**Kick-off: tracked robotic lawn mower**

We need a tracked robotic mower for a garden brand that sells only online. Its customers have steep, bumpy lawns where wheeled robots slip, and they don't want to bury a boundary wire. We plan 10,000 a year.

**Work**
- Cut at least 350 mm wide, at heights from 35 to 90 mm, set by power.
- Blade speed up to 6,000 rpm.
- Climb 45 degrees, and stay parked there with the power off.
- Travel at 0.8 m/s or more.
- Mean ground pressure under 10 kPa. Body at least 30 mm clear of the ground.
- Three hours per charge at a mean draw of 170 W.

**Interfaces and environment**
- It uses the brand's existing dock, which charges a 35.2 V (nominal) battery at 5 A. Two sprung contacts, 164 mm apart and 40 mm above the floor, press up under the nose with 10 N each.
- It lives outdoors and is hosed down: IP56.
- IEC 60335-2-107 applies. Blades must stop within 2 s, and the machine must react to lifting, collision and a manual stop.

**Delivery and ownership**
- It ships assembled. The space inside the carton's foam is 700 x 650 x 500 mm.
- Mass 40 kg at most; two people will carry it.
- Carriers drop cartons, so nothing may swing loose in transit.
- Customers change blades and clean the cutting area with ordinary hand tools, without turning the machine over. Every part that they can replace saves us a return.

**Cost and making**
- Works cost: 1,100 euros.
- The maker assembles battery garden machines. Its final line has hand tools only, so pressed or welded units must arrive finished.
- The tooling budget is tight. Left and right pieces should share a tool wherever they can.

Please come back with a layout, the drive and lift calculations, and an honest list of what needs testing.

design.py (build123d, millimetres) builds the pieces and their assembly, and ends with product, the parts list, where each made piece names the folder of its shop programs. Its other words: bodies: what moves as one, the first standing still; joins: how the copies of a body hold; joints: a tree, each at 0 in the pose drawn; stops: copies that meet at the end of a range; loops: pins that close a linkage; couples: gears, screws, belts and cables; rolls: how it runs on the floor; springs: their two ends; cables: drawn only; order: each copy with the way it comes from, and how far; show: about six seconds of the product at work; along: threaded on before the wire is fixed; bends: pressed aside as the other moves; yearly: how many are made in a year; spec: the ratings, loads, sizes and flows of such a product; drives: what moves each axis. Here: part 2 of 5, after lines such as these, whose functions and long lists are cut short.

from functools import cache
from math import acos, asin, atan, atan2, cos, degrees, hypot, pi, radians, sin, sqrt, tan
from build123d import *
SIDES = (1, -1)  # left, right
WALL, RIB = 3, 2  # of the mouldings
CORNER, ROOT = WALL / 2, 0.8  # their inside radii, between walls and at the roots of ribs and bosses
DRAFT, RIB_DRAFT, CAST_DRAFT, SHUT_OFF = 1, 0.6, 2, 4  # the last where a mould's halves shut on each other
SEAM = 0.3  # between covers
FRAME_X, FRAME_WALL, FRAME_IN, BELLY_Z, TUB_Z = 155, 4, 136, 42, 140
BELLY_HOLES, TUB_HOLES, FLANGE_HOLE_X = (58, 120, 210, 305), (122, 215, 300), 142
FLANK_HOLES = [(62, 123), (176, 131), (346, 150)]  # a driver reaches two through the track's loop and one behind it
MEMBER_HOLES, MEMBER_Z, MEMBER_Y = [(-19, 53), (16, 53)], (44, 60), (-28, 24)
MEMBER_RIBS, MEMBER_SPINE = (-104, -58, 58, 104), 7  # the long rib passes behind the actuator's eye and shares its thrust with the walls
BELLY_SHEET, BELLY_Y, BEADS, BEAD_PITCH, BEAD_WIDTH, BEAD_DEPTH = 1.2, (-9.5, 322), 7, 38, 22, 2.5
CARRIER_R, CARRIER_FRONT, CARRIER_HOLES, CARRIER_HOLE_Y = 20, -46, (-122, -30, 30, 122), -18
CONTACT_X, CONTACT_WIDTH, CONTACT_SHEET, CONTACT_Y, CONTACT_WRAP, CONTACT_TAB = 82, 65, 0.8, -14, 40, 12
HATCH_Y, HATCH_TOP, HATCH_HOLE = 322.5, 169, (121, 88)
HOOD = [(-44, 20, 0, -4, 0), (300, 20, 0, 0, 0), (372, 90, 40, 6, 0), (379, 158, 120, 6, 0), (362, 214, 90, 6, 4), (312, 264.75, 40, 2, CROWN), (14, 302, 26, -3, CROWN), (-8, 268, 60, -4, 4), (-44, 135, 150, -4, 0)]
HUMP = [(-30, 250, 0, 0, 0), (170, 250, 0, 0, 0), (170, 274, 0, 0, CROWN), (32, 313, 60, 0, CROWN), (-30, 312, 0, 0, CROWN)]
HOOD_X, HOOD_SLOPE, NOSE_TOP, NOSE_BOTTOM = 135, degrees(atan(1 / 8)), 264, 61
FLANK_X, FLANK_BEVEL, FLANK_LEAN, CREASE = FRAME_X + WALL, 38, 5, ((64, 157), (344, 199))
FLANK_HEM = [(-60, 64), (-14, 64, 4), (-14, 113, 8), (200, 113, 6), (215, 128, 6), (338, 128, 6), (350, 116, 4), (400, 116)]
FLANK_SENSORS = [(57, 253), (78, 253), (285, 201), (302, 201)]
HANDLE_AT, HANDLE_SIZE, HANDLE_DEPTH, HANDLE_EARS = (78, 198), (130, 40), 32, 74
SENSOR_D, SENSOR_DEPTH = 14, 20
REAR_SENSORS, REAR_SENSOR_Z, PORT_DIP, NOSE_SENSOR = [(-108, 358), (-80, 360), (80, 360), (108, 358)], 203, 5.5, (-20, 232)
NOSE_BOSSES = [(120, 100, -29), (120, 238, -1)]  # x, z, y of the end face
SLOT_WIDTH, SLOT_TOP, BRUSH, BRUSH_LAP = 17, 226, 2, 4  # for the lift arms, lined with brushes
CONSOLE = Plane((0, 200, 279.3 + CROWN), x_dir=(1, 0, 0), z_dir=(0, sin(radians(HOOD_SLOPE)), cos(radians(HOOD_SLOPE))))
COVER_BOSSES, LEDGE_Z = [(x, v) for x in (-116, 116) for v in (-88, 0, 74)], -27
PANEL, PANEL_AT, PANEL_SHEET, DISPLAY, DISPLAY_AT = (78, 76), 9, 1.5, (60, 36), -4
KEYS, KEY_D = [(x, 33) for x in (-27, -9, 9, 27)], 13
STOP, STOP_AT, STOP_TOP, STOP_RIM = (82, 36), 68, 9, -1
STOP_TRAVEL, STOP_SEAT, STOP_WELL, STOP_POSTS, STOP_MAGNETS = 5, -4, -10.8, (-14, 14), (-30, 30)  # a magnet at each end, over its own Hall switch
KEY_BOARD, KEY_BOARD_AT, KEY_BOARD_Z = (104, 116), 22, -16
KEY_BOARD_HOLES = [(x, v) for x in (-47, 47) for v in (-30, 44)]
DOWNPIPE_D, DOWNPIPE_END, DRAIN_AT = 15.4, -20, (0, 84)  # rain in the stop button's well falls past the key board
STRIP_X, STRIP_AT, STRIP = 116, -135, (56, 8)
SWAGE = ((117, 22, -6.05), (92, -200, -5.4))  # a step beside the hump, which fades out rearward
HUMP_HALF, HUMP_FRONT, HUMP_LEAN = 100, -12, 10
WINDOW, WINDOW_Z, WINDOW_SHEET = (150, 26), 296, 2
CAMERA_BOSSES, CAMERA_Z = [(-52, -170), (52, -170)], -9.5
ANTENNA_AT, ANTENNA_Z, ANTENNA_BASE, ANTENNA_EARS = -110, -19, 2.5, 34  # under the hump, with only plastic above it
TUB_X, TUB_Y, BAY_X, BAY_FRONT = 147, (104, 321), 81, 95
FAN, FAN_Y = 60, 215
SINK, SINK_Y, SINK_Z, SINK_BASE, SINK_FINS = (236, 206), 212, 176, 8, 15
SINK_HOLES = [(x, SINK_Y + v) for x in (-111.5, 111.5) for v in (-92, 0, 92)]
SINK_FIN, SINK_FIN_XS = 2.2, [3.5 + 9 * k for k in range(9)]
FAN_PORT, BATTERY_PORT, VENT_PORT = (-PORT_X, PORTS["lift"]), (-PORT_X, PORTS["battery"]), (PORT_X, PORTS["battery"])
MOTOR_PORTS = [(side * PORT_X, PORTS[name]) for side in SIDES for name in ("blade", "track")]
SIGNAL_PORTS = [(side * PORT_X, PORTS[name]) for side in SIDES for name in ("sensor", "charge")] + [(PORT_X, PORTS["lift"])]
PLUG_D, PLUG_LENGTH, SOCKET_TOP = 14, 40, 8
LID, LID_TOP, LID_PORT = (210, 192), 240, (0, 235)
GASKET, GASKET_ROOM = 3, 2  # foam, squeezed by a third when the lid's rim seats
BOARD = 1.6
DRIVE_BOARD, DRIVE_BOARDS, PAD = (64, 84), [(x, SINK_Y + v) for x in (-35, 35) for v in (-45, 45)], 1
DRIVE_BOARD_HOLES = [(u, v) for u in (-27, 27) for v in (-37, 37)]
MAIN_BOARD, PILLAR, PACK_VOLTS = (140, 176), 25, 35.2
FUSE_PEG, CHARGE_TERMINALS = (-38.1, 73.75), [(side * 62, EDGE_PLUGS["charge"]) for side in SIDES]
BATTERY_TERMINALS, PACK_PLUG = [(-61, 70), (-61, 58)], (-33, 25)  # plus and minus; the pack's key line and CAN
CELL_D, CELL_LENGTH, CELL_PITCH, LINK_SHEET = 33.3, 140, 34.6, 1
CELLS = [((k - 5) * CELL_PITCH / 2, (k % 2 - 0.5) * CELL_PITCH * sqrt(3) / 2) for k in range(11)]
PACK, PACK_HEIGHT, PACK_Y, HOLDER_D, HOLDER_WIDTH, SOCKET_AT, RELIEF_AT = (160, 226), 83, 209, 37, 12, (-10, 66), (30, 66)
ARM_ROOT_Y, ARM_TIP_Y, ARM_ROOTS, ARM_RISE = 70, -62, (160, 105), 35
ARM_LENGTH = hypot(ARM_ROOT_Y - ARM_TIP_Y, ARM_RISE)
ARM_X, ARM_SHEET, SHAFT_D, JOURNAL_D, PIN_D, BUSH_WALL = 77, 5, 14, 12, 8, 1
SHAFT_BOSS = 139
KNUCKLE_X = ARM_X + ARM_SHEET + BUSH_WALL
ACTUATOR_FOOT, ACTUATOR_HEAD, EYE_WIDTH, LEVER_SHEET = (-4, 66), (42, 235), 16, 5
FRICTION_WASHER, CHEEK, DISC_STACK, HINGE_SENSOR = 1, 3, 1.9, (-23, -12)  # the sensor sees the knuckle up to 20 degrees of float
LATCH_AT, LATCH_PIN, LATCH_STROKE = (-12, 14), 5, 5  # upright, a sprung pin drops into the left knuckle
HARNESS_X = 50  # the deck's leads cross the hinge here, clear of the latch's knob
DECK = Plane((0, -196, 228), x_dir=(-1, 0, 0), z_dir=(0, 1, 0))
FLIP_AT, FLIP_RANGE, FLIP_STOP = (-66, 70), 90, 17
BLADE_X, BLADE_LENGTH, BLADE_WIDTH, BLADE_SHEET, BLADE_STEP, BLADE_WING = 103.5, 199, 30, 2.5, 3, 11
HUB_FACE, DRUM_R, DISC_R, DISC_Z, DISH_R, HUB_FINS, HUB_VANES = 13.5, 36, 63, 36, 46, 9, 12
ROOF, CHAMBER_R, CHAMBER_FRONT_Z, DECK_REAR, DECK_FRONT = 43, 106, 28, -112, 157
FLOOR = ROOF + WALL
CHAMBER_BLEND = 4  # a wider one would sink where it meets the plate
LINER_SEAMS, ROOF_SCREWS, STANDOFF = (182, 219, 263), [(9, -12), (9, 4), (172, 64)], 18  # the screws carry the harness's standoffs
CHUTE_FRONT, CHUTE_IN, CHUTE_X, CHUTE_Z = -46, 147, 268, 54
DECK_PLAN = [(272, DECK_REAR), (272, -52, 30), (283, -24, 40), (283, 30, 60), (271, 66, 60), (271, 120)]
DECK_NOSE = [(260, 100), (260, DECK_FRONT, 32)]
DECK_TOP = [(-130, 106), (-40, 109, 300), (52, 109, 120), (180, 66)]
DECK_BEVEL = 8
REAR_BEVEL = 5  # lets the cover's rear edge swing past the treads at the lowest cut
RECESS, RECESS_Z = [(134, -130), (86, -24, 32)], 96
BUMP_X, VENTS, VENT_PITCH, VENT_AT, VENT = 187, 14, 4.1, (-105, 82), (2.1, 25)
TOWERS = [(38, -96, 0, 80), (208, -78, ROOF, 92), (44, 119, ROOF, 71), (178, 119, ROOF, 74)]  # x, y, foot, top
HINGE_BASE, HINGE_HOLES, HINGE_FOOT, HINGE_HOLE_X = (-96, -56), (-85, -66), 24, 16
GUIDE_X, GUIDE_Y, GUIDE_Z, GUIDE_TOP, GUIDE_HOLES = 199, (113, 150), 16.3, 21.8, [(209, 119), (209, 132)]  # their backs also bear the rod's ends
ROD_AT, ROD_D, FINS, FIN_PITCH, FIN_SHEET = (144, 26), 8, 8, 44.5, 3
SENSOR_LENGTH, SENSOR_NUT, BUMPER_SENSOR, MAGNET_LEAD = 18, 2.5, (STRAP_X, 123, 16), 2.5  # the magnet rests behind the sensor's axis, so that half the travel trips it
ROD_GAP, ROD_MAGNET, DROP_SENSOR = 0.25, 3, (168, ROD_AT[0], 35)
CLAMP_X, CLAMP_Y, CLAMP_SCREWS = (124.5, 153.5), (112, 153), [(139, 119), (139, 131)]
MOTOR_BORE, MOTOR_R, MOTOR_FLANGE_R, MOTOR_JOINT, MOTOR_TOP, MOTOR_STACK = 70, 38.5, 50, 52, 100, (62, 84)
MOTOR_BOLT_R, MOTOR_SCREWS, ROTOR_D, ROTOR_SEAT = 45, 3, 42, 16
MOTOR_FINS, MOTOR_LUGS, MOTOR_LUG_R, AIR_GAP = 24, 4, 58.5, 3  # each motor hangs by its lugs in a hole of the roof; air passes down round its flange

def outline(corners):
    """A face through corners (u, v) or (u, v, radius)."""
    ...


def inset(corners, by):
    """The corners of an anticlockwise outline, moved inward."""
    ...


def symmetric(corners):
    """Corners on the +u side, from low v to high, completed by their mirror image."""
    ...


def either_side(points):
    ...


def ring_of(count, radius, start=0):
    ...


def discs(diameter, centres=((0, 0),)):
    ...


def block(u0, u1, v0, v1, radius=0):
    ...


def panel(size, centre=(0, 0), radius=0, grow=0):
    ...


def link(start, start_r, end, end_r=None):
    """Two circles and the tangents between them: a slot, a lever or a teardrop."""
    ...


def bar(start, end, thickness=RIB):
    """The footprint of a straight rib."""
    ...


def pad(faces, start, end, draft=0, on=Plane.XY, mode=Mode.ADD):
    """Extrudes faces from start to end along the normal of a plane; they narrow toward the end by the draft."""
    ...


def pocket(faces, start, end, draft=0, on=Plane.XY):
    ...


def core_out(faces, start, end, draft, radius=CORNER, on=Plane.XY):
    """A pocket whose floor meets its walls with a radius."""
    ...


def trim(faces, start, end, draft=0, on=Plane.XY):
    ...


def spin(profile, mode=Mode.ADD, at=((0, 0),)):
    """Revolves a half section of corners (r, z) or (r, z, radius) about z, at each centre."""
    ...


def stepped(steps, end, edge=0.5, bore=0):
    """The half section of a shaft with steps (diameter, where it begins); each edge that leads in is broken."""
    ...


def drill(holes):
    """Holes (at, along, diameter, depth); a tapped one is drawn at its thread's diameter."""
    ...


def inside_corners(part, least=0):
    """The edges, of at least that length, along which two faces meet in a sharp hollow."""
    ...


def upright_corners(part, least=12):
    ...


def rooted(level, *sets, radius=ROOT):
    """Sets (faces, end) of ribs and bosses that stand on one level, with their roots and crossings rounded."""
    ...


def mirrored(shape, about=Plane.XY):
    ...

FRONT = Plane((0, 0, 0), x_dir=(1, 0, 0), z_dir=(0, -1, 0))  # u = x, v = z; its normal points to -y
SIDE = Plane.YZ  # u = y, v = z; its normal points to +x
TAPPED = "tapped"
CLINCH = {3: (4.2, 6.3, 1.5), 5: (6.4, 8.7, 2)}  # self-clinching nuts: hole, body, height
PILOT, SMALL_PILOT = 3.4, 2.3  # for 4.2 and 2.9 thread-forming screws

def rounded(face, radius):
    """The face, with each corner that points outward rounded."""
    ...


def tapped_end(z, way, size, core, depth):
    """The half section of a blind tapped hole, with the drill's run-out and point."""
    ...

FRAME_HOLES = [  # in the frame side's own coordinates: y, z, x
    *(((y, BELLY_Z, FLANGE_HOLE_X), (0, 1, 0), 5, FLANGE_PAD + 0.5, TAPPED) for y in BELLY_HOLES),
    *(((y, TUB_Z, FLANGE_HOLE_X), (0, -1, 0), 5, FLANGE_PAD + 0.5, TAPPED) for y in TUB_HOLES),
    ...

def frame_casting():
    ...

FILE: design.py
@cache
def make_left_frame():
    with BuildPart() as part:
        add(frame_casting())
        drill(FRAME_HOLES)
    return part.part


def make_right_frame():
    return mirrored(make_left_frame())


LUG_X, END_WALL, END_STOCK = (EYE_WIDTH / 2 + 0.3, EYE_WIDTH / 2 + 5.3), 12, 0.8  # the ends are milled square: they set the frame sides upright
MEMBER_DRILLING = [
    *(((side * FRAME_IN, y, z), (-side, 0, 0), 6, END_WALL, TAPPED) for side in SIDES for y, z in MEMBER_HOLES),
    *(((x, CARRIER_HOLE_Y, MEMBER_Z[0]), (0, 0, 1), 5, 7, TAPPED) for x in CARRIER_HOLES),
    ((-LUG_X[1] - 0.5, *ACTUATOR_FOOT), (1, 0, 0), PIN_D, 2 * LUG_X[1] + 1, "reamed"),
]


def member_casting():
    (low, top), (front, rear), (pin_y, pin_z) = MEMBER_Z, MEMBER_Y, ACTUATOR_FOOT
    floor = low + 3.5
    plan = lambda end: symmetric([(end, front, 2), (end, rear, 2)])
    with BuildPart() as part:
        pad(outline(plan(FRAME_IN + END_STOCK)), top, low, DRAFT)
        pocket(outline(inset(plan(FRAME_IN), 3)), top, floor, CAST_DRAFT)
        pad([block(*sorted((side * (FRAME_IN - 1.5), side * (FRAME_IN - END_WALL))), max(y - 7.5, front + 1.5), min(y + 7.5, rear - 1.5), 1) for side in SIDES for y, _ in MEMBER_HOLES], floor - 1, top, DRAFT)
        pad([bar((x, front + 2), (x, rear - 2), 3.4) for x in MEMBER_RIBS], floor, top - 1, 3)
        pad(bar((MEMBER_RIBS[0], MEMBER_SPINE), (MEMBER_RIBS[-1], MEMBER_SPINE), 4), floor, top, CAST_DRAFT)
        pad(discs(11, [(x, CARRIER_HOLE_Y) for x in CARRIER_HOLES]), floor, low + 7, 3)
        with BuildPart():  # the actuator's fork
            pad([bar((side * sum(LUG_X) / 2, front + 1.5), (side * sum(LUG_X) / 2, rear - 1.5), LUG_X[1] - LUG_X[0] + 0.5) for side in SIDES], floor, pin_z + 9, DRAFT)
            trim(outline([(front, floor), (rear, floor), (rear, top - 3), (pin_y + 6, pin_z + 8, 6), (pin_y - 6, pin_z + 8, 6), (front, top - 3)]), -20, 20, on=SIDE)
        pocket([panel((CONTACT_TAB + 10, 12), (side * CONTACT_X, CONTACT_Y), 3) for side in SIDES], floor, low, 3)
        for side in SIDES:  # the screws' holes are cored
            pocket(discs(4.6, MEMBER_HOLES), side * (FRAME_IN + 1), side * (FRAME_IN - END_WALL + 2), DRAFT, on=SIDE)
    return part.part


def make_front_member():
    with BuildPart() as part:
        add(member_casting())
        trim(block(-FRAME_IN, FRAME_IN, -40, 40), 40, 80)
        drill(MEMBER_DRILLING)
    return part.part


BELLY_SCREWS = [(side * FLANGE_HOLE_X, y) for side in SIDES for y in BELLY_HOLES]


def belly_form(z, margin=0):
    """All that lies above one face of the belly plate, with its pressed beads."""
    grow = (BELLY_Z - z) * tan(radians(15))
    beads = [link((x, BELLY_Y[0] + 34), BEAD_WIDTH / 2 + grow, (x, BELLY_Y[1] - 30)) for x in ((k - (BEADS - 1) / 2) * BEAD_PITCH for k in range(BEADS))]
    with BuildPart() as form:
        pad(block(-FRAME_X - margin, FRAME_X + margin, BELLY_Y[0] - margin, BELLY_Y[1] + margin, 4), z, z + 30)
        pad(beads, z, z - BEAD_DEPTH, 60)
        fillet([edge for edge in form.edges() if abs(edge.center().X) < FLANGE_HOLE_X - 8 and BELLY_Y[0] + 10 < edge.center().Y < BELLY_Y[1] - 10 and edge.bounding_box().size.Z < 0.01], 3)
    return form.part


def make_belly_plate():
    with BuildPart() as part:
        add(belly_form(BELLY_Z - BELLY_SHEET))
        add(belly_form(BELLY_Z, 10), mode=Mode.SUBTRACT)
        chamfer([edge for face in part.faces().filter_by(Plane.XY).sort_by(SortBy.AREA)[-2:] for edge in face.outer_wire().edges()], 0.3)  # coined as the rim is trimmed
        pocket(discs(5.5, BELLY_SCREWS), BELLY_Z, BELLY_Z - BELLY_SHEET)
    return part.part


CARRIER_Z = BELLY_Z - BELLY_SHEET


def carrier_section(depth, rear=BELLY_Y[0] - 0.5, top=NOSE_BOTTOM + 0.2):
    return outline([(CARRIER_FRONT + depth - 0.1, top), (CARRIER_FRONT + depth, CARRIER_Z + depth, CARRIER_R - depth), (rear, CARRIER_Z + depth), (rear, top)])


def make_contact_carrier():
    half = FRAME_IN - SEAM
    with BuildPart() as part:
        pad(carrier_section(0), -half, half, on=SIDE)
        pocket(carrier_section(2.5, 0), -half, half, on=SIDE)
        pad(discs(12, [(x, CARRIER_HOLE_Y) for x in CARRIER_HOLES]), CARRIER_Z + 1, MEMBER_Z[0])
        pocket(discs(5.5, [(x, CARRIER_HOLE_Y) for x in CARRIER_HOLES]) + [panel((CONTACT_TAB + 1, 3.4), (side * CONTACT_X, CONTACT_Y - 1)) for side in SIDES], CARRIER_Z, MEMBER_Z[0])
    return part.part


CONTACT_REACH, CONTACT_LIP, CONTACT_RISE = 12.2, 2, 15  # flat ahead of the tab, flat beyond the curve, height of the tab


def make_charging_contact():
    """A plated strip that follows the carrier's curve; its tab goes up through the carrier to the lead. z = 0 is its back."""
    t, wrap = CONTACT_SHEET, radians(CONTACT_WRAP)
    corner = CONTACT_REACH + CARRIER_R * tan(wrap / 2)
    run = CARRIER_R * tan(wrap / 2) + CONTACT_LIP
    end = (-corner - run * cos(wrap), run * sin(wrap))
    with BuildPart() as part:
        pad(outline([(-2 * t, 0), (-corner, 0, CARRIER_R), end, (end[0] - t * sin(wrap), end[1] - t * cos(wrap)), (-corner - t * tan(wrap / 2), -t, CARRIER_R + t), (-2 * t, -t)]), -CONTACT_WIDTH / 2, CONTACT_WIDTH / 2, on=SIDE)
        pad(outline([(-2 * t, -t), (0, -t, 2 * t - 0.01), (0, CONTACT_RISE), (-t, CONTACT_RISE), (-t, 0, t - 0.01), (-2 * t, 0)]), -CONTACT_TAB / 2, CONTACT_TAB / 2, on=SIDE)
        pocket(discs(4.2, [(0, CONTACT_RISE - 5)]), 0, t, on=FRONT)
    return part.part


# ---------------------------------------------------------------- hood
@cache
def crowned(form, depth):
    """The hood or the camera hump, so far under its skin: a loft of the side outline, swelling toward the middle."""
    with BuildPart() as part:
        sections = []
        for x in (-1.5 * HOOD_X, -HOOD_X, 0, HOOD_X, 1.5 * HOOD_X):
            swell = 1 - (x / HOOD_X) ** 2
            corners = [(y + dy * swell, z + dz * swell, r) for y, z, r, dy, dz in {"hood": HOOD, "hump": HUMP}[form]]
            sections.append(SIDE.offset(x).location * outline(inset(corners, depth)))
        loft(sections)
    return part.part


HUMP_FACE = Plane((0, HUMP_FRONT, NOSE_TOP + 4), x_dir=(1, 0, 0), z_dir=(0, -cos(radians(HUMP_LEAN)), sin(radians(HUMP_LEAN))))
WINDOW_AT = (0, (WINDOW_Z - HUMP_FACE.origin.Z) / cos(radians(HUMP_LEAN)))


@cache
def hump(depth, radius=0):
    lean = tan(radians(22))
    half = HUMP_HALF - depth * 1.1
    with BuildPart() as part:
        add(crowned("hump", depth))
        trim(outline(symmetric([(half + 10 * lean, -10), (half - 70 * lean, 70)])), -depth, -190, on=HUMP_FACE)
        if radius:
            fillet([edge for edge in part.edges() if edge.bounding_box().max.Z > 280 and edge.center().Y < 165 and (abs(edge.center().X) > 50 or edge.center().Y < 5)], radius)
    return part.part


def cover_form(depth, radius=0):
    with BuildPart() as part:
        add(crowned("hood", depth))
        add(hump(depth, radius))
    return part.part


def rear_port(x, y):
    return Plane((x, y, REAR_SENSOR_Z), x_dir=(1, 0, 0), z_dir=(0, cos(radians(PORT_DIP)), -sin(radians(PORT_DIP))))


STRIP_SLOTS = [link((x, STRIP_AT - (STRIP[0] - STRIP[1]) / 2), STRIP[1] / 2 + 0.5, (x, STRIP_AT + (STRIP[0] - STRIP[1]) / 2)) for x in (-STRIP_X, STRIP_X)]
COVER_EDGE = [(-40, NOSE_TOP), (40, NOSE_TOP), (300, HATCH_TOP + SEAM), (400, HATCH_TOP + SEAM), (400, 340), (-40, 340)]


ANTENNA_BOSSES = [(side * ANTENNA_EARS, ANTENNA_AT) for side in SIDES]
DOWNPIPES = [(x, STOP_AT) for x in STOP_POSTS]
GATE_TAB_AT, GATE_TAB_Z = -43, (-17, -9.5)  # a tab under the left seam takes the gate, whose vestige then stands clear of the flank


def gate_tab(top):
    """Its outline along the seam, up to that height."""
    foot = GATE_TAB_Z[0]
    return outline([(GATE_TAB_AT + v, w) for v, w in symmetric([(7, foot), (7 + (top - foot) / 2, top)])])


def swage():
    """What is sunk outboard of the step, on both sides."""
    rear, front = (Vector(*end) for end in SWAGE)
    with BuildPart() as part:
        pad(outline([(0, 0), (25, 0), (25, 3), (-5, 3)]), 0, (front - rear).length, on=Plane(rear, x_dir=Vector(0, 0, 1).cross(front - rear), z_dir=front - rear))
        mirror(about=Plane.YZ)
    return part.part


def make_top_cover():
    """Drawn in the console's plane, along whose normal it leaves the mould."""
    well, half, posts = STOP_WELL - 2.2, HOOD_X - SEAM, DOWNPIPES
    with BuildPart() as controls:  # the flat under the panel, and the stop button's well that hangs from it
        pad(panel(PANEL, (0, PANEL_AT), 6, 2), 0, -PANEL_SHEET - WALL, DRAFT)
        pad(panel(STOP, (0, STOP_AT), 9, 9.1), 0, -PANEL_SHEET - WALL, 45)
        pad(panel(STOP, (0, STOP_AT), 9, 2.8), 0, well, DRAFT)
        fillet([edge for edge in inside_corners(controls) if edge.bounding_box().max.Z < -WALL - 1], CORNER)
    with BuildPart() as inside:
        pad(discs(8.8, COVER_BOSSES), 0, LEDGE_Z, RIB_DRAFT, CONSOLE)
        pad(discs(7, KEY_BOARD_HOLES), 0, KEY_BOARD_Z, RIB_DRAFT, CONSOLE)
        pad(discs(7, CAMERA_BOSSES), 20, CAMERA_Z, RIB_DRAFT, CONSOLE)
        pad(discs(7, ANTENNA_BOSSES), 10, ANTENNA_Z + ANTENNA_BASE, RIB_DRAFT, CONSOLE)
        add(CONSOLE.location * controls.part)
        pad(discs(DOWNPIPE_D, posts) + discs(6.4, [DRAIN_AT]), well, DOWNPIPE_END, RIB_DRAFT, CONSOLE)
        for x, y in REAR_SENSORS:
            pad(link((0, 0), 11, (0, -25), 12), -2.5, 30, on=rear_port(x, y))
    with BuildPart() as part:
        add(cover_form(0))
        trim(outline(COVER_EDGE), -half, half, on=SIDE)
        fillet(inside_corners(part), CORNER)
        with BuildPart(mode=Mode.SUBTRACT):
            add(cover_form(WALL, CORNER))
            add(inside.part, mode=Mode.SUBTRACT)
        add(CONSOLE.location * swage(), mode=Mode.SUBTRACT)
        pad(block(-PANEL[0] / 2 - 4, PANEL[0] / 2 + 4, PANEL_AT - PANEL[1] / 2 - 4, STOP_AT + STOP[1] / 2 + 4, 10), -2, 0, 45, CONSOLE)  # flat seat of the controls
        pocket(panel(PANEL, (0, PANEL_AT), 6, 0.2), 1, -PANEL_SHEET, on=CONSOLE)
        pocket([panel(DISPLAY, (0, DISPLAY_AT), 2), *discs(KEY_D + 1, KEYS)], 0, -8, on=CONSOLE)
        core_out(panel(STOP, (0, STOP_AT), 9, 0.5), 1, STOP_WELL, DRAFT, 1.2, CONSOLE)
        pad(discs(15.5, posts), STOP_WELL, STOP_SEAT, DRAFT, CONSOLE)  # the springs' seats stand clear of any rain in the well
        pocket(discs(11.2, posts), DOWNPIPE_END, STOP_FOOT, DRAFT, CONSOLE)
        pocket([link((x - 0.3, v), 4, (x + 0.3, v)) for x, v in posts], 0, well, on=CONSOLE)  # oblong, so that the button rocks when one end is hit
        pocket(discs(3, [DRAIN_AT]), 0, DOWNPIPE_END, on=CONSOLE)  # drains the well, behind the key board
        pocket(STRIP_SLOTS, 0, -18, on=CONSOLE)
        pocket(discs(PILOT + 0.15, COVER_BOSSES), LEDGE_Z, LEDGE_Z + 18, 0.5, CONSOLE)
        pocket(discs(SMALL_PILOT, KEY_BOARD_HOLES), KEY_BOARD_Z, KEY_BOARD_Z + 11.5, on=CONSOLE)
        pocket(discs(SMALL_PILOT, CAMERA_BOSSES), CAMERA_Z, CAMERA_Z + 14, on=CONSOLE)
        pocket(discs(SMALL_PILOT, ANTENNA_BOSSES), ANTENNA_Z, ANTENNA_Z + 13, on=CONSOLE)
        pocket(panel(WINDOW, WINDOW_AT, 6, 0.2), 1, -1, on=HUMP_FACE)
        pocket(panel(WINDOW, WINDOW_AT, 6, -2.6), 1, -WALL - 1, 4, HUMP_FACE)
        for x, y in REAR_SENSORS:
            pocket(discs(20.5), 30, 0, 3, rear_port(x, y))
            pocket(discs(SENSOR_D + 0.1), 0, -4, on=rear_port(x, y))
    with BuildPart() as level:
        add(CONSOLE.to_local_coords(part.part))
        with BuildPart():
            foot, top = GATE_TAB_Z
            pad(gate_tab(top), half - WALL, HOOD_X, on=SIDE)
            trim(outline([(half - 2.4, foot), (half + 0.1, foot), (half, top), (half - 2.6, top)]), -80, 80, on=FRONT)
    return level.part


SLOT_X = ARM_X + ARM_SHEET - 0.5


def make_nose():
    half, (sensor_y, sensor_z) = HOOD_X - SEAM, NOSE_SENSOR
    with BuildPart() as inside:
        for x, z, y in either_side(NOSE_BOSSES):
            pad(discs(9, [(x, z)]), 60, -y, RIB_DRAFT, FRONT)
        pad(discs(28, [(0, sensor_z)]), 40, -sensor_y - 2.5, 2, FRONT)
    with BuildPart() as part:
        add(crowned("hood", 0))
        trim(block(-half, half, NOSE_BOTTOM + 0.5, NOSE_TOP - SEAM), 60, -20, on=FRONT)
        with BuildPart(mode=Mode.SUBTRACT):
            add(crowned("hood", WALL))
            add(inside.part, mode=Mode.SUBTRACT)
        pocket([link((side * SLOT_X, 40), SLOT_WIDTH / 2, (side * SLOT_X, SLOT_TOP - SLOT_WIDTH / 2)) for side in SIDES], 60, 0, on=FRONT)
        pocket(discs(30, [(0, sensor_z)]), 20 - sensor_y, -sensor_y, 14, FRONT)
        pocket(discs(SENSOR_D + 0.1, [(0, sensor_z)]), 40, 0, on=FRONT)
        for x, z, y in either_side(NOSE_BOSSES):
            pocket(discs(PILOT, [(x, z)]), -y, 11.5 - y, on=FRONT)
    return part.part


def make_left_brush():
    """It lies behind the nose's slot."""
    half, arm = SLOT_WIDTH / 2 + BRUSH_LAP, ARM_X + ARM_SHEET / 2
    with BuildPart() as part:
        add(crowned("hood", WALL))
        trim(block(SLOT_X - half, SLOT_X + half, NOSE_BOTTOM + 2, SLOT_TOP + BRUSH_LAP), 60, -20, on=FRONT)
        add(crowned("hood", WALL + BRUSH), mode=Mode.SUBTRACT)
        pocket(link((arm, 40), ARM_SHEET / 2 + 0.7, (arm, SLOT_TOP - SLOT_WIDTH / 2)), 60, 0, on=FRONT)
    return part.part


def make_right_brush():
    return mirrored(make_left_brush(), Plane.YZ)


HATCH_SEAT = HATCH_Y + WALL


def make_rear_hatch():
    half, holes = HOOD_X - SEAM, either_side([HATCH_HOLE])
    with BuildPart() as part:
        add(crowned("hood", 0))
        trim(block(-half, half, 0, HATCH_TOP, 3), -HATCH_Y, -400, RIB_DRAFT, FRONT)
        with BuildPart(mode=Mode.SUBTRACT):
            add(crowned("hood", WALL))
            trim(block(2.5 - half, half - 2.5, 0, HATCH_TOP - 2.5, 2.5), -HATCH_Y, -400, RIB_DRAFT, FRONT)
            pocket(discs(17.6, holes), -400, -HATCH_Y, DRAFT, FRONT)
            pocket([bar((x, 56), (x, 96), 2.6) for x in (-62, 62)], -400, -HATCH_Y, 0.5, FRONT)  # these hold the battery in
        fillet(inside_corners(part), 1.2)
        pocket(discs(13, holes), -400, -HATCH_SEAT, DRAFT, FRONT)
        pocket(discs(5.5, holes), -HATCH_SEAT, -HATCH_Y, on=FRONT)
    return part.part


def flank_height(y, z):
    """How far out the flank's face stands: flat below the crease, leaning in above it."""
    (y0, z0), (y1, z1) = CREASE
    above = ((z - z0) * (y1 - y0) - (y - y0) * (z1 - z0)) / hypot(y1 - y0, z1 - z0)
    return FLANK_X - max(above, 0) * tan(radians(FLANK_LEAN))


def flank_lean(depth):
    (y0, z0), (y1, z1) = CREASE
    along = Vector(y1 - y0, z1 - z0).normalized()
    return Plane((y0, z0, FLANK_X - depth), x_dir=along, z_dir=Vector(0, 0, 1).rotate(Axis((0, 0, 0), along), -FLANK_LEAN))


def flank_form(depth):
    with BuildPart() as part:
        pad(outline(inset([corner[:3] for corner in HOOD], depth / cos(radians(FLANK_BEVEL)))), HOOD_X, FLANK_X - depth, FLANK_BEVEL)
        split(bisect_by=flank_lean(depth), keep=Keep.BOTTOM)
    return part.part


def sensor_seat(y, z):
    """The face behind the flank on which a sensor's collar bears."""
    return round(flank_height(y, z) - 5, 1)


def on_console(v, w):
    """(y, z) of a place in the console's plane."""
    point = CONSOLE.from_local_coords((0, v, w))
    return point.Y, point.Z


HANDLE_SCREWS = [(HANDLE_AT[0] + way * HANDLE_EARS, HANDLE_AT[1]) for way in (-1, 1)]
HANDLE_SEAT, HANDLE_FACE = 141, 155.5
HANDLE = [(HANDLE_AT[0] + way * (HANDLE_SIZE[0] - HANDLE_SIZE[1]) / 2, HANDLE_AT[1]) for way in (-1, 1)]


@cache
def make_left_flank():
    tip, spots = 109, [v for _, v in COVER_BOSSES[:3]]
    root = lambda x: WALL + 2 * (FLANK_X - abs(x)) * tan(radians(RIB_DRAFT))  # of a tab that is one wall thick at its screw
    console, front = (Plane(SIDE.location.inverse() * plane.location) for plane in (CONSOLE, FRONT))  # as the flank is drawn
    slot = lambda x, v: link((abs(x), v), 2.3, (100, v), 2.6)  # open toward the tab's tip, so that the core forms it
    with BuildPart() as fittings:
        for v in spots:  # ledges for the top cover, slotted for its screws
            pad(bar(on_console(v - 12.5, LEDGE_Z - 1.5), on_console(v + 12.5, LEDGE_Z - 1.5), root(COVER_BOSSES[0][0])), FLANK_X, tip, RIB_DRAFT)
            pad([bar(on_console(v + way * 10, LEDGE_Z - 1), on_console(v + way * 10, LEDGE_Z + 5), 2.2) for way in (-1, 1)], FLANK_X, tip + 12, RIB_DRAFT)
            pocket(slot(COVER_BOSSES[0][0], v), LEDGE_Z + 1, LEDGE_Z - 4, on=console)
        for x, z, y in NOSE_BOSSES:  # tabs for the nose, slotted likewise
            pad(panel((root(x), 20), (y + WALL / 2, z)), FLANK_X, x - 7, RIB_DRAFT)
            pocket(slot(x, z), 1 - y, -4 - y, on=front)
        pad([link(HANDLE[0], HANDLE_SIZE[1] / 2 + 2.6, HANDLE[1]), bar(*HANDLE_SCREWS, 2.2), *discs(9, HANDLE_SCREWS)], FLANK_X, HANDLE_SEAT, RIB_DRAFT)  # a collar carries the handle's cup
        for y, z in FLANK_SENSORS:
            pad(discs(SENSOR_D + 4.5, [(y, z)]), FLANK_X, sensor_seat(y, z), DRAFT)
        with BuildPart(mode=Mode.INTERSECT):
            add(flank_form(WALL / 2))
            pad(block(-60, 400, 0, 340), HOOD_X, 100)
    with BuildPart() as part:
        add(flank_form(0))
        add(flank_form(WALL), mode=Mode.SUBTRACT)
        fillet(inside_corners(part), CORNER)
        pocket(outline([(-60, 0), (400, 0), *reversed(FLANK_HEM)]), HOOD_X, FLANK_X + 1)
        add(fittings.part)
        fillet([edge for edge in inside_corners(part, 4) if all(hypot(edge.center().X - y, edge.center().Y - z) > SENSOR_D for y, z in FLANK_SENSORS)], ROOT)
        pocket(link(HANDLE[0], HANDLE_SIZE[1] / 2 + 0.3, HANDLE[1]), HOOD_X, FLANK_X + 1, RIB_DRAFT)
        pocket(discs(SENSOR_D + 0.1, FLANK_SENSORS) + discs(6, FLANK_HOLES), HOOD_X, FLANK_X + 1)
        pocket(discs(PILOT, HANDLE_SCREWS), HANDLE_SEAT, HANDLE_SEAT + 11)
    return part.part


def make_right_flank():
    return mirrored(make_left_flank())


def make_handle_cup():
    (length, height), floor = HANDLE_SIZE, HANDLE_FACE - HANDLE_DEPTH
    ends = [(way * (length - height) / 2, 0) for way in (-1, 1)]
    ears = [(way * HANDLE_EARS, 0) for way in (-1, 1)]
    with BuildPart() as part:
        pad(link(ends[0], height / 2, ends[1]), HANDLE_SEAT, HANDLE_FACE + 3, 0.5)
        pad(link(ends[0], height / 2, ends[1]), HANDLE_SEAT, floor, DRAFT)
        fillet(part.edges().group_by(Axis.Z)[0], CORNER + 2.5)
        pad(link(ears[0], 7, ears[1]), HANDLE_SEAT, HANDLE_SEAT - WALL)
        core_out(link(ends[0], height / 2 - 2.4, ends[1]), HANDLE_FACE + 3, floor + WALL, 1.2)
        pocket(discs(4.5, ears), HANDLE_SEAT, floor)
        split(bisect_by=Plane((0, 0, HANDLE_FACE), z_dir=(0, sin(radians(FLANK_LEAN)), cos(radians(FLANK_LEAN)))), keep=Keep.BOTTOM)
    return part.part


def make_camera_window():
    with BuildPart() as part:
        pad(panel(WINDOW, radius=6), 0, WINDOW_SHEET)
    return part.part


def make_display_panel():
    with BuildPart() as part:
        pad(panel(PANEL, (0, PANEL_AT), 6), 0, PANEL_SHEET)
        pocket(discs(KEY_D + 1, KEYS), 0, PANEL_SHEET)
    return part.part


KEY_MAT, KEY_FRAME, KEY_SWITCH, KEY_BEAD = -PANEL_SHEET - WALL, (76, 22), 5, 0.7


def make_keypad():
    """Four keys on a sealing mat, whose frame stands on the board; a pip under each rests over its switch."""
    with BuildPart() as part:
        pad(panel(KEY_FRAME, (0, KEYS[0][1]), 4), KEY_MAT, KEY_BOARD_Z, DRAFT)
        pocket(panel(KEY_FRAME, (0, KEYS[0][1]), 4, -2), KEY_BOARD_Z, KEY_MAT - 1.2, DRAFT)
        pad(panel(KEY_FRAME, (0, KEYS[0][1]), 4, -0.2), KEY_MAT, KEY_MAT + KEY_BEAD, 30)  # a bead all round, which the board's screws press flat against the cover
        pocket(panel(KEY_FRAME, (0, KEYS[0][1]), 4, -1.4), KEY_MAT + KEY_BEAD, KEY_MAT, 30)
        pad(discs(KEY_D, KEYS), KEY_MAT, 1.2, 2)
        fillet(part.edges().group_by(Axis.Z)[-1], 1)
        pad(discs(5, KEYS), KEY_MAT - 1.2, KEY_BOARD_Z + KEY_SWITCH + 0.2, 3)
    return part.part


STOP_ROOF, STOP_FOOT, MAGNET_BOSS = STOP_TOP - 2.5, STOP_SEAT - 2.5, STOP_WELL + STOP_TRAVEL


def make_stop_bar():
    rim, (posts, magnets) = STOP_RIM, ([(x, 0) for x in xs] for xs in (STOP_POSTS, STOP_MAGNETS))
    with BuildPart() as part:
        pad(panel(STOP, radius=9), rim, STOP_TOP, 4)
        fillet(part.edges().group_by(Axis.Z)[-1], 3.5)
        core_out(panel(STOP, radius=9, grow=-2.3), rim, STOP_ROOF, 6, 1.2)
        pad(discs(7.9, posts), STOP_ROOF, STOP_FOOT, DRAFT)
        pad(discs(9.4, magnets), STOP_ROOF, MAGNET_BOSS, DRAFT)
        fillet(inside_corners(part), ROOT)
        pocket(discs(2.9, posts), STOP_FOOT, STOP_ROOF - 1, RIB_DRAFT)
        pocket(discs(6.1, magnets), MAGNET_BOSS, MAGNET_BOSS + 3.3)  # through the cover, the Hall switches see 11 mT at rest and 55 pressed
        pocket(discs(5.2, magnets), MAGNET_BOSS, STOP_ROOF, RIB_DRAFT)
    return part.part


def make_light_strip():
    ends = [(0, way * (STRIP[0] - STRIP[1]) / 2) for way in (-1, 1)]
    with BuildPart() as part:
        pad(link(ends[0], STRIP[1] / 2 - 0.1, ends[1]), 0, WALL + 0.5, 3)
        pad(link(ends[0], STRIP[1] / 2 + 2.5, ends[1]), 0, -1)
    return part.part


def board(size, holes, others=()):
    with BuildPart() as part:
        pad(panel(size, radius=3), 0, BOARD)
        pocket([*discs(3.2, holes), *others], 0, BOARD)
    return part.part


BOARD_SCREWS = [(x + u, y + v) for x, y in DRIVE_BOARDS for u, v in DRIVE_BOARD_HOLES]
PILLAR_X, PILLAR_YS = max(BOARD_SCREWS)[0], sorted({y - SINK_Y for _, y in BOARD_SCREWS})
MAIN_BOARD_HOLES = [(side * PILLAR_X, PILLAR_YS[row]) for side in SIDES for row in (0, 1, 3)]  # over the drive boards' outer holes


PIPE_HOLE_D, PIPE_HOLES = 17, [(x, v - KEY_BOARD_AT) for x, v in DOWNPIPES]


def make_key_board():
    return board(KEY_BOARD, [(x, v - KEY_BOARD_AT) for x, v in KEY_BOARD_HOLES], discs(PIPE_HOLE_D, PIPE_HOLES))


def make_drive_board():
    return board(DRIVE_BOARD, DRIVE_BOARD_HOLES)


def make_main_board():
    return board(MAIN_BOARD, MAIN_BOARD_HOLES + CHARGE_TERMINALS + BATTERY_TERMINALS, discs(2.4, [FUSE_PEG]))


# ---------------------------------------------------------------- tub, sealed room and battery
TUB_TOP = TUB_Z + WALL
TUB_SCREWS = [(side * FLANGE_HOLE_X, y) for side in SIDES for y in TUB_HOLES]
FAN_SCREWS = [(u, FAN_Y + v) for u in (-25, 25) for v in (-25, 25)]  # 60 mm fan, holes at 50
BAY_RIBS = BELLY_Z + PACK_HEIGHT + WALL + 0.5

def make_tub():
    (front, rear), shelf, outer = TUB_Y, 131, 101
    rows = [front + 2, 146, 170, 194, 221, 252, 290, rear - 2]
    grid = [bar((x, rows[0]), (x, rows[-1]), 2.2) for x in (outer, 121, shelf)] + [bar((BAY_X + 1, y), (shelf + 1.1, y), 2.2) for y in rows]
    with BuildPart() as part:
        pad(outline(symmetric([(outer + 2, BAY_FRONT - WALL, 2), (outer + 2, front, 2), (TUB_X + 2, front, 4), (TUB_X + 2, rear, 4)])), TUB_Z, TUB_TOP)
        with BuildPart():
            pad(grid, TUB_Z, TUB_Z - 14, RIB_DRAFT)
            mirror(about=Plane.YZ)
        pad([bar((side * (BAY_X + 1.5), BAY_FRONT - 1), (side * (BAY_X + 1.5), rear), WALL) for side in SIDES], TUB_Z, TUB_Z - 42, RIB_DRAFT)
        pad(bar((-BAY_X - WALL, BAY_FRONT - 1.2), (BAY_X + WALL, BAY_FRONT - 1.2), 3.6), TUB_Z, TUB_Z - 72, RIB_DRAFT)
        pad([bar((x, BAY_FRONT - 1), (x, rear), 2.2) for x in (-62, -42, 42, 62)], TUB_Z, BAY_RIBS, RIB_DRAFT)  # hold the battery down
        pad(discs(10, SINK_HOLES), TUB_TOP, SINK_Z, RIB_DRAFT)
        pad([bar((x, SINK_HOLES[0][1] + 4), (x, SINK_HOLES[2][1] - 4), 2.2) for x, _ in SINK_HOLES[::3]], TUB_TOP, TUB_TOP + 14, RIB_DRAFT)
        pad(discs(8.5, FAN_SCREWS), TUB_Z, TUB_Z - 7, RIB_DRAFT)
        fillet(inside_corners(part, 3.1), ROOT)
        pocket(discs(5.4, SINK_HOLES), TUB_Z, SINK_Z - 16, RIB_DRAFT)
        pocket(discs(PILOT, SINK_HOLES), SINK_Z, SINK_Z - 16)
        pocket(discs(PILOT, FAN_SCREWS), TUB_TOP, TUB_Z - 7)
        grille = [(8 * i, 8 * j) for i in range(-3, 4) for j in range(-3, 4) if abs(i) + abs(j) < 5 or abs(i) == abs(j) == 2]
        pocket([panel((6, 6), (u, FAN_Y + v)) for u, v in grille] + discs(5.5, TUB_SCREWS) + discs(PLUG_D + 1, [*MOTOR_PORTS, *SIGNAL_PORTS, BATTERY_PORT]), TUB_Z, TUB_TOP)
    return part.part


SINK_TOP = SINK_Z + SINK_BASE
SINK_SECTION = symmetric([*(corner for x in SINK_FIN_XS for corner in ((x - SINK_FIN / 2, 0, 0.8), (x - SINK_FIN / 2, -SINK_FINS, 0.8), (x + SINK_FIN / 2, -SINK_FINS, 0.8), (x + SINK_FIN / 2, 0, 0.8))), (SINK[0] / 2, 0, 0.5), (SINK[0] / 2, SINK_BASE, 0.5)])
SINK_DRILLING = [
    *(((x, y - SINK_Y, SINK_BASE), (0, 0, -1), 4.5, SINK_BASE) for x, y in SINK_HOLES),
    *(((x, y - SINK_Y, SINK_BASE), (0, 0, -1), d, SINK_BASE, TAPPED, 1.5) for d, ports in ((12, [FAN_PORT]), (16, [*MOTOR_PORTS, *SIGNAL_PORTS, VENT_PORT]), (20, [BATTERY_PORT])) for x, y in ports),
]

SINK_TAPS, SINK_THREAD = [(x, y - SINK_Y) for x, y in BOARD_SCREWS], 4.5


def make_heat_sink():
    """An extrusion that is also the floor of the sealed room; the boards' holes are blind."""
    with BuildPart() as part:
        pad(outline(SINK_SECTION), -SINK[1] / 2, SINK[1] / 2, on=FRONT)
        drill(SINK_DRILLING)
        spin(tapped_end(SINK_BASE, -1, 3, 2.5, SINK_THREAD), Mode.SUBTRACT, SINK_TAPS)
    return part.part


LID_HOLES = [(x, y - SINK_Y) for x, y in SINK_HOLES]
LID_SEAT = SINK_TOP + GASKET_ROOM
LID_HEIGHT = LID_TOP - LID_SEAT


def make_lid_gasket():
    with BuildPart() as part:
        pad(panel(LID, radius=10, grow=1.8), 0, GASKET)
        pocket(panel(LID, radius=10, grow=-2.5), 0, GASKET)
    return part.part


def make_lid():
    port = (LID_PORT[0], LID_PORT[1] - SINK_Y)
    with BuildPart() as part:
        pad(panel(LID, radius=10), 0, LID_HEIGHT, DRAFT)
        fillet(part.edges().group_by(Axis.Z)[-1], 4)
        pad(panel(SINK, radius=6), 0, WALL)
        fillet(inside_corners(part), CORNER)
        pad([panel(LID, radius=10, grow=4.4), *discs(8, LID_HOLES)], 0, -GASKET_ROOM)
        core_out(panel(LID, radius=10, grow=2.2), -GASKET_ROOM, 0, 0, ROOT)
        with BuildPart(mode=Mode.SUBTRACT) as room:
            pad(panel(LID, radius=10, grow=-2.5), 0, LID_HEIGHT - 2.5, DRAFT)
            fillet(room.edges().group_by(Axis.Z)[-1], 1.5)
        pocket(discs(4.5, LID_HOLES), -GASKET_ROOM, WALL)
        pocket(discs(22, [port]), LID_HEIGHT - 2.5, LID_HEIGHT)
    return part.part


def make_thermal_pad():
    with BuildPart() as part:
        pad(panel(DRIVE_BOARD, radius=3, grow=0.5), 0, PAD)
        pocket(discs(3.4, DRIVE_BOARD_HOLES), 0, PAD)
    return part.part


PACK_HOLES = [((x, PACK[1] / 2, z), (0, -1, 0), 16, 4) for x, z in (SOCKET_AT, RELIEF_AT)]


def battery_case_moulding():
    with BuildPart() as part:
        pad(panel(PACK, radius=8), PACK_HEIGHT, 0, 0.5)
        fillet(part.edges().group_by(Axis.Z)[0], CORNER + WALL)
        core_out(panel(PACK, radius=8, grow=-WALL), PACK_HEIGHT, WALL, 0.5)
    return part.part


def make_battery_case():
    with BuildPart() as part:
        add(battery_case_moulding())
        drill(PACK_HOLES)
    return part.part


def make_battery_lid():
    with BuildPart() as part:
        pad(panel(PACK, radius=8), 0, WALL)
        pad(panel(PACK, radius=8, grow=-WALL - 0.15), 0, -2.5)
        pocket(panel(PACK, radius=8, grow=-WALL - 2), -2.5, 0)
    return part.part


def make_cell_holder():
    with BuildPart() as part:
        pad(discs(HOLDER_D, CELLS), 0, HOLDER_WIDTH, RIB_DRAFT)
        pad([outline([CELLS[k], CELLS[k + 1], CELLS[k + 2]]) for k in range(len(CELLS) - 2)], 0, HOLDER_WIDTH)
        pocket(discs(CELL_D + 0.33, CELLS) + discs(4, [[sum(c) / 3 for c in zip(*CELLS[k:k + 3])] for k in range(len(CELLS) - 2)]), 0, HOLDER_WIDTH, RIB_DRAFT)
    return part.part


# ---------------------------------------------------------------- lift
SHAFT_SHOULDER, SHAFT_END = SHAFT_BOSS - BUSH_WALL - 0.3, FRAME_X - 2
ZINC_ROOM = 0.02  # the weldments are plated all over, so their journals and bush seats leave room for the zinc
LIFT_SHAFT = [(JOURNAL_D - 0.05 - ZINC_ROOM, -SHAFT_END), (SHAFT_D, -SHAFT_SHOULDER), (JOURNAL_D - 0.05 - ZINC_ROOM, SHAFT_SHOULDER)]
LEVER = Vector(ACTUATOR_HEAD[0] - ARM_ROOT_Y, ACTUATOR_HEAD[1] - ARM_ROOTS[0])
FLIP = DECK.from_local_coords((0, *FLIP_AT))
KNUCKLE_PINS = [(ARM_TIP_Y - FLIP.Y, z + ARM_RISE - FLIP.Z) for z in ARM_ROOTS]
ARM_HOLE = [((ARM_LENGTH, 0, ARM_SHEET), (0, 0, -1), PIN_D + 2 * BUSH_WALL + ZINC_ROOM, ARM_SHEET, "reamed")]


def make_lift_shaft():
    with BuildPart() as part:
        spin(stepped(LIFT_SHAFT, SHAFT_END))
    return part.part


def make_lift_arm():
    with BuildPart() as part:
        pad(link((0, 0), 15, (ARM_LENGTH, 0), 11), 0, ARM_SHEET)
        pocket(discs(SHAFT_D + 0.1), 0, ARM_SHEET)
        drill(ARM_HOLE)
    return part.part


def make_lift_lever():
    with BuildPart() as part:
        pad(link((0, 0), 15, (LEVER.length, 0), 12), 0, LEVER_SHEET)
        pocket(discs(SHAFT_D + 0.1) + discs(PIN_D + 0.2, [(LEVER.length, 0)]), 0, LEVER_SHEET)
    return part.part


LATCH_HOLE = [((*LATCH_AT[::-1], ARM_SHEET), (0, 0, -1), LATCH_PIN + 0.4, ARM_SHEET)]


def make_knuckle():
    """Its origin is the deck's hinge. The deck's stop pin rests on the chin when level and on the shoulder when upright."""
    (post, upper), (_, lower), head, stop = *KNUCKLE_PINS, FLIP_STOP - PIN_D / 2 - 1, PIN_D / 2
    edge = [(-22, -stop, 2), (-19, -13, 8), (-8, -19, 12), (post - 17, -19, 5), (post - 10, lower - head, 8), (post + head, lower - head, 10), (post + head, upper + head, 10), (post - 11, upper + head, 10), (post - 18, 20, 10), (stop, 22, 2), (stop, head, 0.8), (-head, head, head), (-head, -stop, 0.8)]
    with BuildPart() as part:
        pad(outline(edge), 0, ARM_SHEET)
        pocket(discs(PIN_D + 0.2, [(0, 0), *KNUCKLE_PINS]), 0, ARM_SHEET)
        drill(LATCH_HOLE)
    return part.part


CHEEK_EDGE = [(HINGE_BASE[1] - FLIP_AT[0], -10, 2), (FLIP_STOP + 9.5, -10, 9), (FLIP_STOP + 9.5, 10, 9), (-10, 12, 12), (HINGE_BASE[0] - FLIP_AT[0], -6, 6)]
SENSOR_TAP = [((*HINGE_SENSOR, 0), (0, 0, -1), 6, CHEEK, TAPPED, 0.75)]
LATCH_EDGE = [*CHEEK_EDGE[:3], (LATCH_AT[0] - 5, LATCH_AT[1] + 10, 8), CHEEK_EDGE[-1]]
LATCH_TAP = [((*LATCH_AT, CHEEK), (0, 0, -1), 8, CHEEK, TAPPED, 0.75)]


def make_right_cheek(edge=CHEEK_EDGE):
    """Half of a deck hinge: an upright cheek on z = 0 with its foot bent outward. Its origin is the hinge."""
    (rear, front), sole = (y - FLIP_AT[0] for y in HINGE_BASE), FLOOR - FLIP_AT[1]
    knee = sole + 2 * CHEEK
    with BuildPart() as part:
        pad(outline([(rear, knee), (front, knee), *edge]), 0, CHEEK)
        pad(outline([(knee + 0.5, 0), (knee + 0.5, CHEEK), (sole + CHEEK, CHEEK, CHEEK), (sole + CHEEK, HINGE_FOOT), (sole, HINGE_FOOT), (sole, 0, 2 * CHEEK)]), rear, front, on=SIDE)
        pocket(discs(PIN_D + 0.2, [(0, 0), (FLIP_STOP, 0)]), 0, CHEEK)
        pocket(discs(CLINCH[5][0], [(y - FLIP_AT[0], HINGE_HOLE_X) for y in HINGE_HOLES]), -sole, -sole - CHEEK, on=FRONT)
    return part.part


def make_left_cheek():
    with BuildPart() as part:
        add(mirrored(make_right_cheek()))
        drill(SENSOR_TAP)
    return part.part


def make_latch_cheek():
    with BuildPart() as part:
        add(make_right_cheek(LATCH_EDGE))
        drill(LATCH_TAP)
    return part.part


# ---------------------------------------------------------------- deck
BLADE_AXES = [(-side * BLADE_X, 0) for side in SIDES]  # left, right; the deck's x points to the right
CHEEK_XS = [(KNUCKLE_X - FRICTION_WASHER, -1), (KNUCKLE_X + ARM_SHEET + FRICTION_WASHER, 1)]  # inner face, way of the foot
HINGE_SCREWS = [(side * (x + way * HINGE_HOLE_X), y) for side in SIDES for x, way in CHEEK_XS for y in HINGE_HOLES]
HINGE_GAP = (HARNESS_X - 8, CHEEK_XS[1][0] + HINGE_FOOT + 1)
MOTOR_TURN = (0, 180)  # where each motor's lead leaves it
MOTOR_FEET = ring_of(MOTOR_LUGS, MOTOR_LUG_R, 180 / MOTOR_LUGS)
MOTOR_EARS = ring_of(MOTOR_SCREWS, MOTOR_BOLT_R, 180 / MOTOR_SCREWS)
MOTOR_MOUNTS = [(x + u, v) for x, _ in BLADE_AXES for u, v in MOTOR_FEET]
MOTOR_BOSS, MOTOR_NOSE, ROOF_HOLE = 39, 32, 2 * (MOTOR_FLANGE_R + AIR_GAP)
ARM_STOP, CHUTE_FLAT = (108, 36.2), (226, 254)
CHAMBER_OUT = CHAMBER_R + 4


def chamber(grow=0):
    return [(0, -1), (CHAMBER_R + 1 + grow, -1), (CHAMBER_R + 0.6 + grow, ROOF + grow, CHAMBER_BLEND + grow), (0, ROOF + grow)]


def between_chambers(left, right, rear, front, radius=CHAMBER_OUT - 0.5):
    with BuildSketch() as sketch:
        add(block(left, right, rear, front))
        add(discs(2 * radius, BLADE_AXES), mode=Mode.SUBTRACT)
        fillet([corner for corner in sketch.vertices() if corner.X > BLADE_X and corner.Y > rear], 2.5)
    return sketch.face()


def chute_roof(depth):
    return [(CHUTE_FLAT[0], ROOF + depth, 20), (CHUTE_FLAT[1], CHUTE_Z + depth, 8), (CHUTE_X, CHUTE_Z + depth)]


def on_side(side, corners):
    return outline([(side * x, *rest) for x, *rest in corners])


def make_deck_base():
    rod_z, inner, towers = ROD_AT[1], CHUTE_IN, either_side(TOWERS)
    plate = symmetric([(CHUTE_FLAT[0] - 10, DECK_REAR), (CHUTE_FLAT[0] - 10, CHUTE_FRONT + WALL), (195, CHUTE_FRONT + WALL), (190, 40), (195, 101, 3), (250, 101, 3), (250, DECK_FRONT, 14)])
    boxes = [bar((x, 103.8), (x, 134.2), 2.4) for x in (30, 58, 166, 190)] + [bar((a, y), (b, y), 2.4) for a, b in ((30, 58), (166, 190)) for y in (105, 133)]
    grid = [bar((x, y), (x, DECK_FRONT - 2), 2.2) for x, y in ((44, 133), (89, 108), (178, 133), (GUIDE_HOLES[0][0], 108))]
    grid += [bar((8, DECK_FRONT - 2), (228, DECK_FRONT - 2), 2.2), bar((58, 124), (CLAMP_X[0] + 2, 124), 2.2)]
    stiffeners = [bar((x, y), (x, 106), 2.2) for x, y in either_side([(BLADE_X - 55, -90), (BLADE_X, 54), (BLADE_X + 55, -90), (ROD_HALF + 2, 147)])]  # the last over the wheel arms' stops
    stiffeners += [on_side(side, [(115.9, -106), (118.1, -106), (118.1, -62, CORNER), (BLADE_X + 55, -53), (BLADE_X + 55, -50.8), (115.9, -60.2, CORNER + 2.2)]) for side in SIDES]  # round the hinges' feet
    rear_wall = outline(symmetric([(57.8, DECK_REAR + 1.5, CORNER + WALL), (60.4, -99.6), (57.5, -98.8), (55.4, DECK_REAR + 1.5 + WALL, CORNER)]))
    ties = [bar((x, y), end, width) for x, y, *_ in either_side(TOWERS[:1]) for end, width in (((1.13 * x, -89.5), 12), ((x, DECK_REAR + 3), 3))]
    liner_bosses = either_side([(BLADE_X + CHAMBER_OUT + 3, 0)])
    chute_walls = {DECK_REAR + 1.7: [(inner, 0), (165, 0, 10), (200, 19, 20), (243, 19, 14), (CHUTE_X, CHUTE_Z)], CHUTE_FRONT + 1.3: [(200, 0), (212, 0, 3), (226, 16, 10), (CHUTE_X, 16)]}
    with BuildPart() as chute:  # at each rear corner
        pad(outline([(205, ROOF), *chute_roof(0), *reversed(chute_roof(WALL)), (205, FLOOR)]), -DECK_REAR, -CHUTE_FRONT - WALL, on=FRONT)
        pad(block(inner + 0.5, 205, DECK_REAR, CHUTE_FRONT + WALL), ROOF, FLOOR)
        with BuildPart():
            pad([bar((hem[0][0], y), (CHUTE_X, y), 3.4) for y, hem in chute_walls.items()], CHUTE_Z + 1, -1, RIB_DRAFT)
            trim(outline([(inner, 0), (CHUTE_X + 1, 0), (CHUTE_X + 1, CHUTE_Z + 1), *reversed(chute_roof(1)[:2]), (inner, ROOF + 1)]), 0, 120, on=FRONT)
        fillet([edge for edge in inside_corners(chute, 4) if DECK_REAR + 2 < edge.center().Y < CHUTE_FRONT + 1], CORNER)
        for y, hem in chute_walls.items():
            pocket(outline([*hem, (CHUTE_X + 1, hem[-1][1]), (CHUTE_X + 1, -2), (hem[0][0], -2)]), -y - 4, 4 - y, on=FRONT)
        pocket(discs(3, [(CHUTE_X - 6.5, y) for y in (-60, -78, -98)]), CHUTE_Z, CHUTE_Z + WALL)
        mirror(about=Plane.YZ)
    with BuildPart() as fittings:  # under the front
        rooted(
            ROOF, (boxes, 24), (grid, 34),
            ([bar((184, 105), (171, 85.5), 2.2), bar((169, 105), (164, 90.5), 2.2)], CHAMBER_FRONT_Z + 1),  # gussets to the chamber
            (bar((ROD_HALF + 1.6, ROD_AT[0] - 7), (ROD_HALF + 1.6, ROD_AT[0] + 7), 2.4), rod_z - 3),  # the rod ends here
            (discs(12.5, [DROP_SENSOR]), DROP_SENSOR[2] + 1),
            ([bar((x, CLAMP_Y[0]), (x, DECK_FRONT - 2), 3.2) for x in (CLAMP_X[0] + 2, CLAMP_X[1] - 2)] + discs(9, CLAMP_SCREWS), rod_z),
            (discs(9, GUIDE_HOLES), GUIDE_TOP), (discs(12.5, [BUMPER_SENSOR]), 22),
            (bar((233, ARM_STOP[0]), (249, ARM_STOP[0]), 4), ARM_STOP[1]),
        )
        pocket(discs(PILOT + 0.15, CLAMP_SCREWS + GUIDE_HOLES), GUIDE_TOP, ROOF, 0.5)
        mirror(about=Plane.YZ)
        rooted(ROOF, (bar((0, ROD_AT[0] - 12), (0, DECK_FRONT - 1.5), 3.2), rod_z))  # its halves meet here
        pocket(discs(ROD_D + 0.3, [ROD_AT]), -160, 160, on=SIDE)
    with BuildPart() as posts:  # on top: ribs, the motors' seats, and hollow towers for the cover's screws
        rooted(FLOOR, (stiffeners, FLOOR + 15), (bar((-247, 106), (247, 106), 2.4), FLOOR + 22))  # the long one carries the front wheels' load in from the corners
        rooted(FLOOR, (discs(ROOF_HOLE + 4.2, BLADE_AXES), MOTOR_JOINT - 1), (discs(12, MOTOR_MOUNTS), MOTOR_JOINT))
        rooted(FLOOR, *((discs(15.5, [(x, y)]), top) for x, y, _, top in either_side(TOWERS[1:])))
        rooted(WALL, (discs(15.5, either_side(TOWERS[:1])), TOWERS[0][3]), ([rear_wall, *ties], FLOOR))  # the rear wall is tied to the chambers and the towers
    with BuildPart() as wells:
        for x, y, foot, top in towers:
            pad(discs(10.5, [(x, y)]), foot, top - WALL, RIB_DRAFT)
            pad(discs(4.5, [(x, y)]), top - WALL, top)
        pad(discs(5.3, either_side([BUMPER_SENSOR, DROP_SENSOR])), 20, 60)
        pad(discs(5, liner_bosses), 2, ROOF, 0.5)
        pad(discs(ROOF_HOLE, BLADE_AXES) + discs(4.5, either_side(ROOF_SCREWS)), ROOF, FLOOR)
        pad(discs(ROOF_HOLE, BLADE_AXES), FLOOR, MOTOR_JOINT + 1, -DRAFT)
        pad(discs(6, MOTOR_MOUNTS), ROOF, MOTOR_JOINT)
    with BuildPart() as seams:
        spin(chamber(0.4))
        trim([Rot(Z=angle) * bar((DISC_R, 0), (CHAMBER_OUT, 0), 0.8) for angle in LINER_SEAMS], ROOF + 1, -1)
    with BuildPart() as part:
        pad([*discs(2 * CHAMBER_OUT + 1, BLADE_AXES), block(-inner - 1, inner + 1, DECK_REAR, -30)], FLOOR, 0, RIB_DRAFT)  # the chambers and the V between them
        pad(block(-48, 48, 30, 104), FLOOR, CHAMBER_FRONT_Z, RIB_DRAFT)
        pad(outline(plate), ROOF, FLOOR)
        fillet([edge for edge in inside_corners(part, 4) if edge.center().Y > DECK_REAR + 2], CORNER)
        pad([on_side(side, [(189, 66), (195.2, 77, 6), (195.2, 100), (191.8, 100), (191.8, 78, 4), (186, 68)]) for side in SIDES] + [link((x, y), 4.6, (0.9 * x, y)) for x, y in liner_bosses], FLOOR, 2, RIB_DRAFT)
        add(chute.part)
        spin(chamber(), Mode.SUBTRACT, BLADE_AXES)
        add(Pos(BLADE_X) * seams.part, mode=Mode.SUBTRACT)
        pocket(block(-8, 8, -43.5, 41.5), -1, ROOF, RIB_DRAFT)
        rooted(ROOF, (bar((0, -44), (0, 42), 3), CHAMBER_FRONT_Z + 2), radius=CORNER)
        pocket(outline(symmetric([(20, -42), (60, 58), (187, 58), (187, 130)])), -1, CHAMBER_FRONT_Z, 8)  # open to the grass
        core_out(block(-CHUTE_FLAT[0] + 6, -BLADE_X, DECK_REAR + 3.8, CHUTE_FRONT - 0.8), -1, ROOF, RIB_DRAFT)  # the left chamber's outlet
        core_out(rounded(between_chambers(-BLADE_X, inner - 2.5, DECK_REAR - 8, -46), 2), FLOOR, WALL, RIB_DRAFT, 1.2)
        core_out(rounded(between_chambers(-45, 45, 44, 101), 2), FLOOR, CHAMBER_FRONT_Z + WALL, RIB_DRAFT)
        pocket(discs(5.5, HINGE_SCREWS), ROOF, FLOOR)
        add([fittings.part, posts.part])
        fillet([edge for edge in upright_corners(part) if abs(edge.center().X) > 170 and edge.center().Y > CHUTE_FRONT + 2 * WALL], ROOT)  # the liner's bosses and the side guards
        fillet([edge for edge in upright_corners(part) if 45 < abs(edge.center().X) < 62 and edge.center().Y < -90], 0.6)  # the ends of the rear wall
        add(wells.part, mode=Mode.SUBTRACT)
    return part.part


def under_deck_top(depth):
    return outline([(-130, -20), (180, -20), *((y, z - depth, *radius) for y, z, *radius in reversed(DECK_TOP))])


@cache
def deck_form(depth):
    """The deck's cover as a solid, so far under its skin."""
    with BuildPart() as part:
        for plan, bevel in ((DECK_PLAN, DECK_BEVEL), (DECK_NOSE, DECK_BEVEL / 2)):
            with BuildPart() as section:
                pad(outline(inset(symmetric(plan), depth)), -10, 120, RIB_DRAFT)
                trim(under_deck_top(depth), -300, 300, on=SIDE)
                rim = [edge for edge in section.edges() if edge.bounding_box().min.Z > 60 and edge.bounding_box().size.Z < 0.6 * edge.length]
                chamfer([edge for edge in rim if abs(edge.center().X) > 200], bevel - 0.6 * depth)
        with BuildPart():  # raised panel over the motors
            pad(outline(inset(symmetric([(150, -22, 14), (150, 58, 14), (112, 108, 24)]), depth / 3)), 70, 125, 12)
            trim(under_deck_top(depth - 2.5), -300, 300, on=SIDE)
        for side in SIDES:  # humps over the bumper's guides
            with BuildPart():
                pad(outline(inset([(side * BUMP_X + x, y, r) for x, y, r in symmetric([(56, 84, 0), (30, 152, 20)])], depth * 1.1)), 66, 94, 22)
                trim(outline([(70, 40), (170, 40), (170, 83 - depth), (70, 94.5 - depth)]), -300, 300, on=SIDE)
        pocket(outline(inset(symmetric(RECESS), -depth * 1.3)), 112, RECESS_Z - depth, 35)
        rear = [edge for edge in part.edges() if edge.bounding_box().max.Y < DECK_REAR + depth + 2 and edge.bounding_box().min.Z > RECESS_Z + REAR_BEVEL]
        chamfer(rear, REAR_BEVEL - 0.6 * depth)
    return part.part
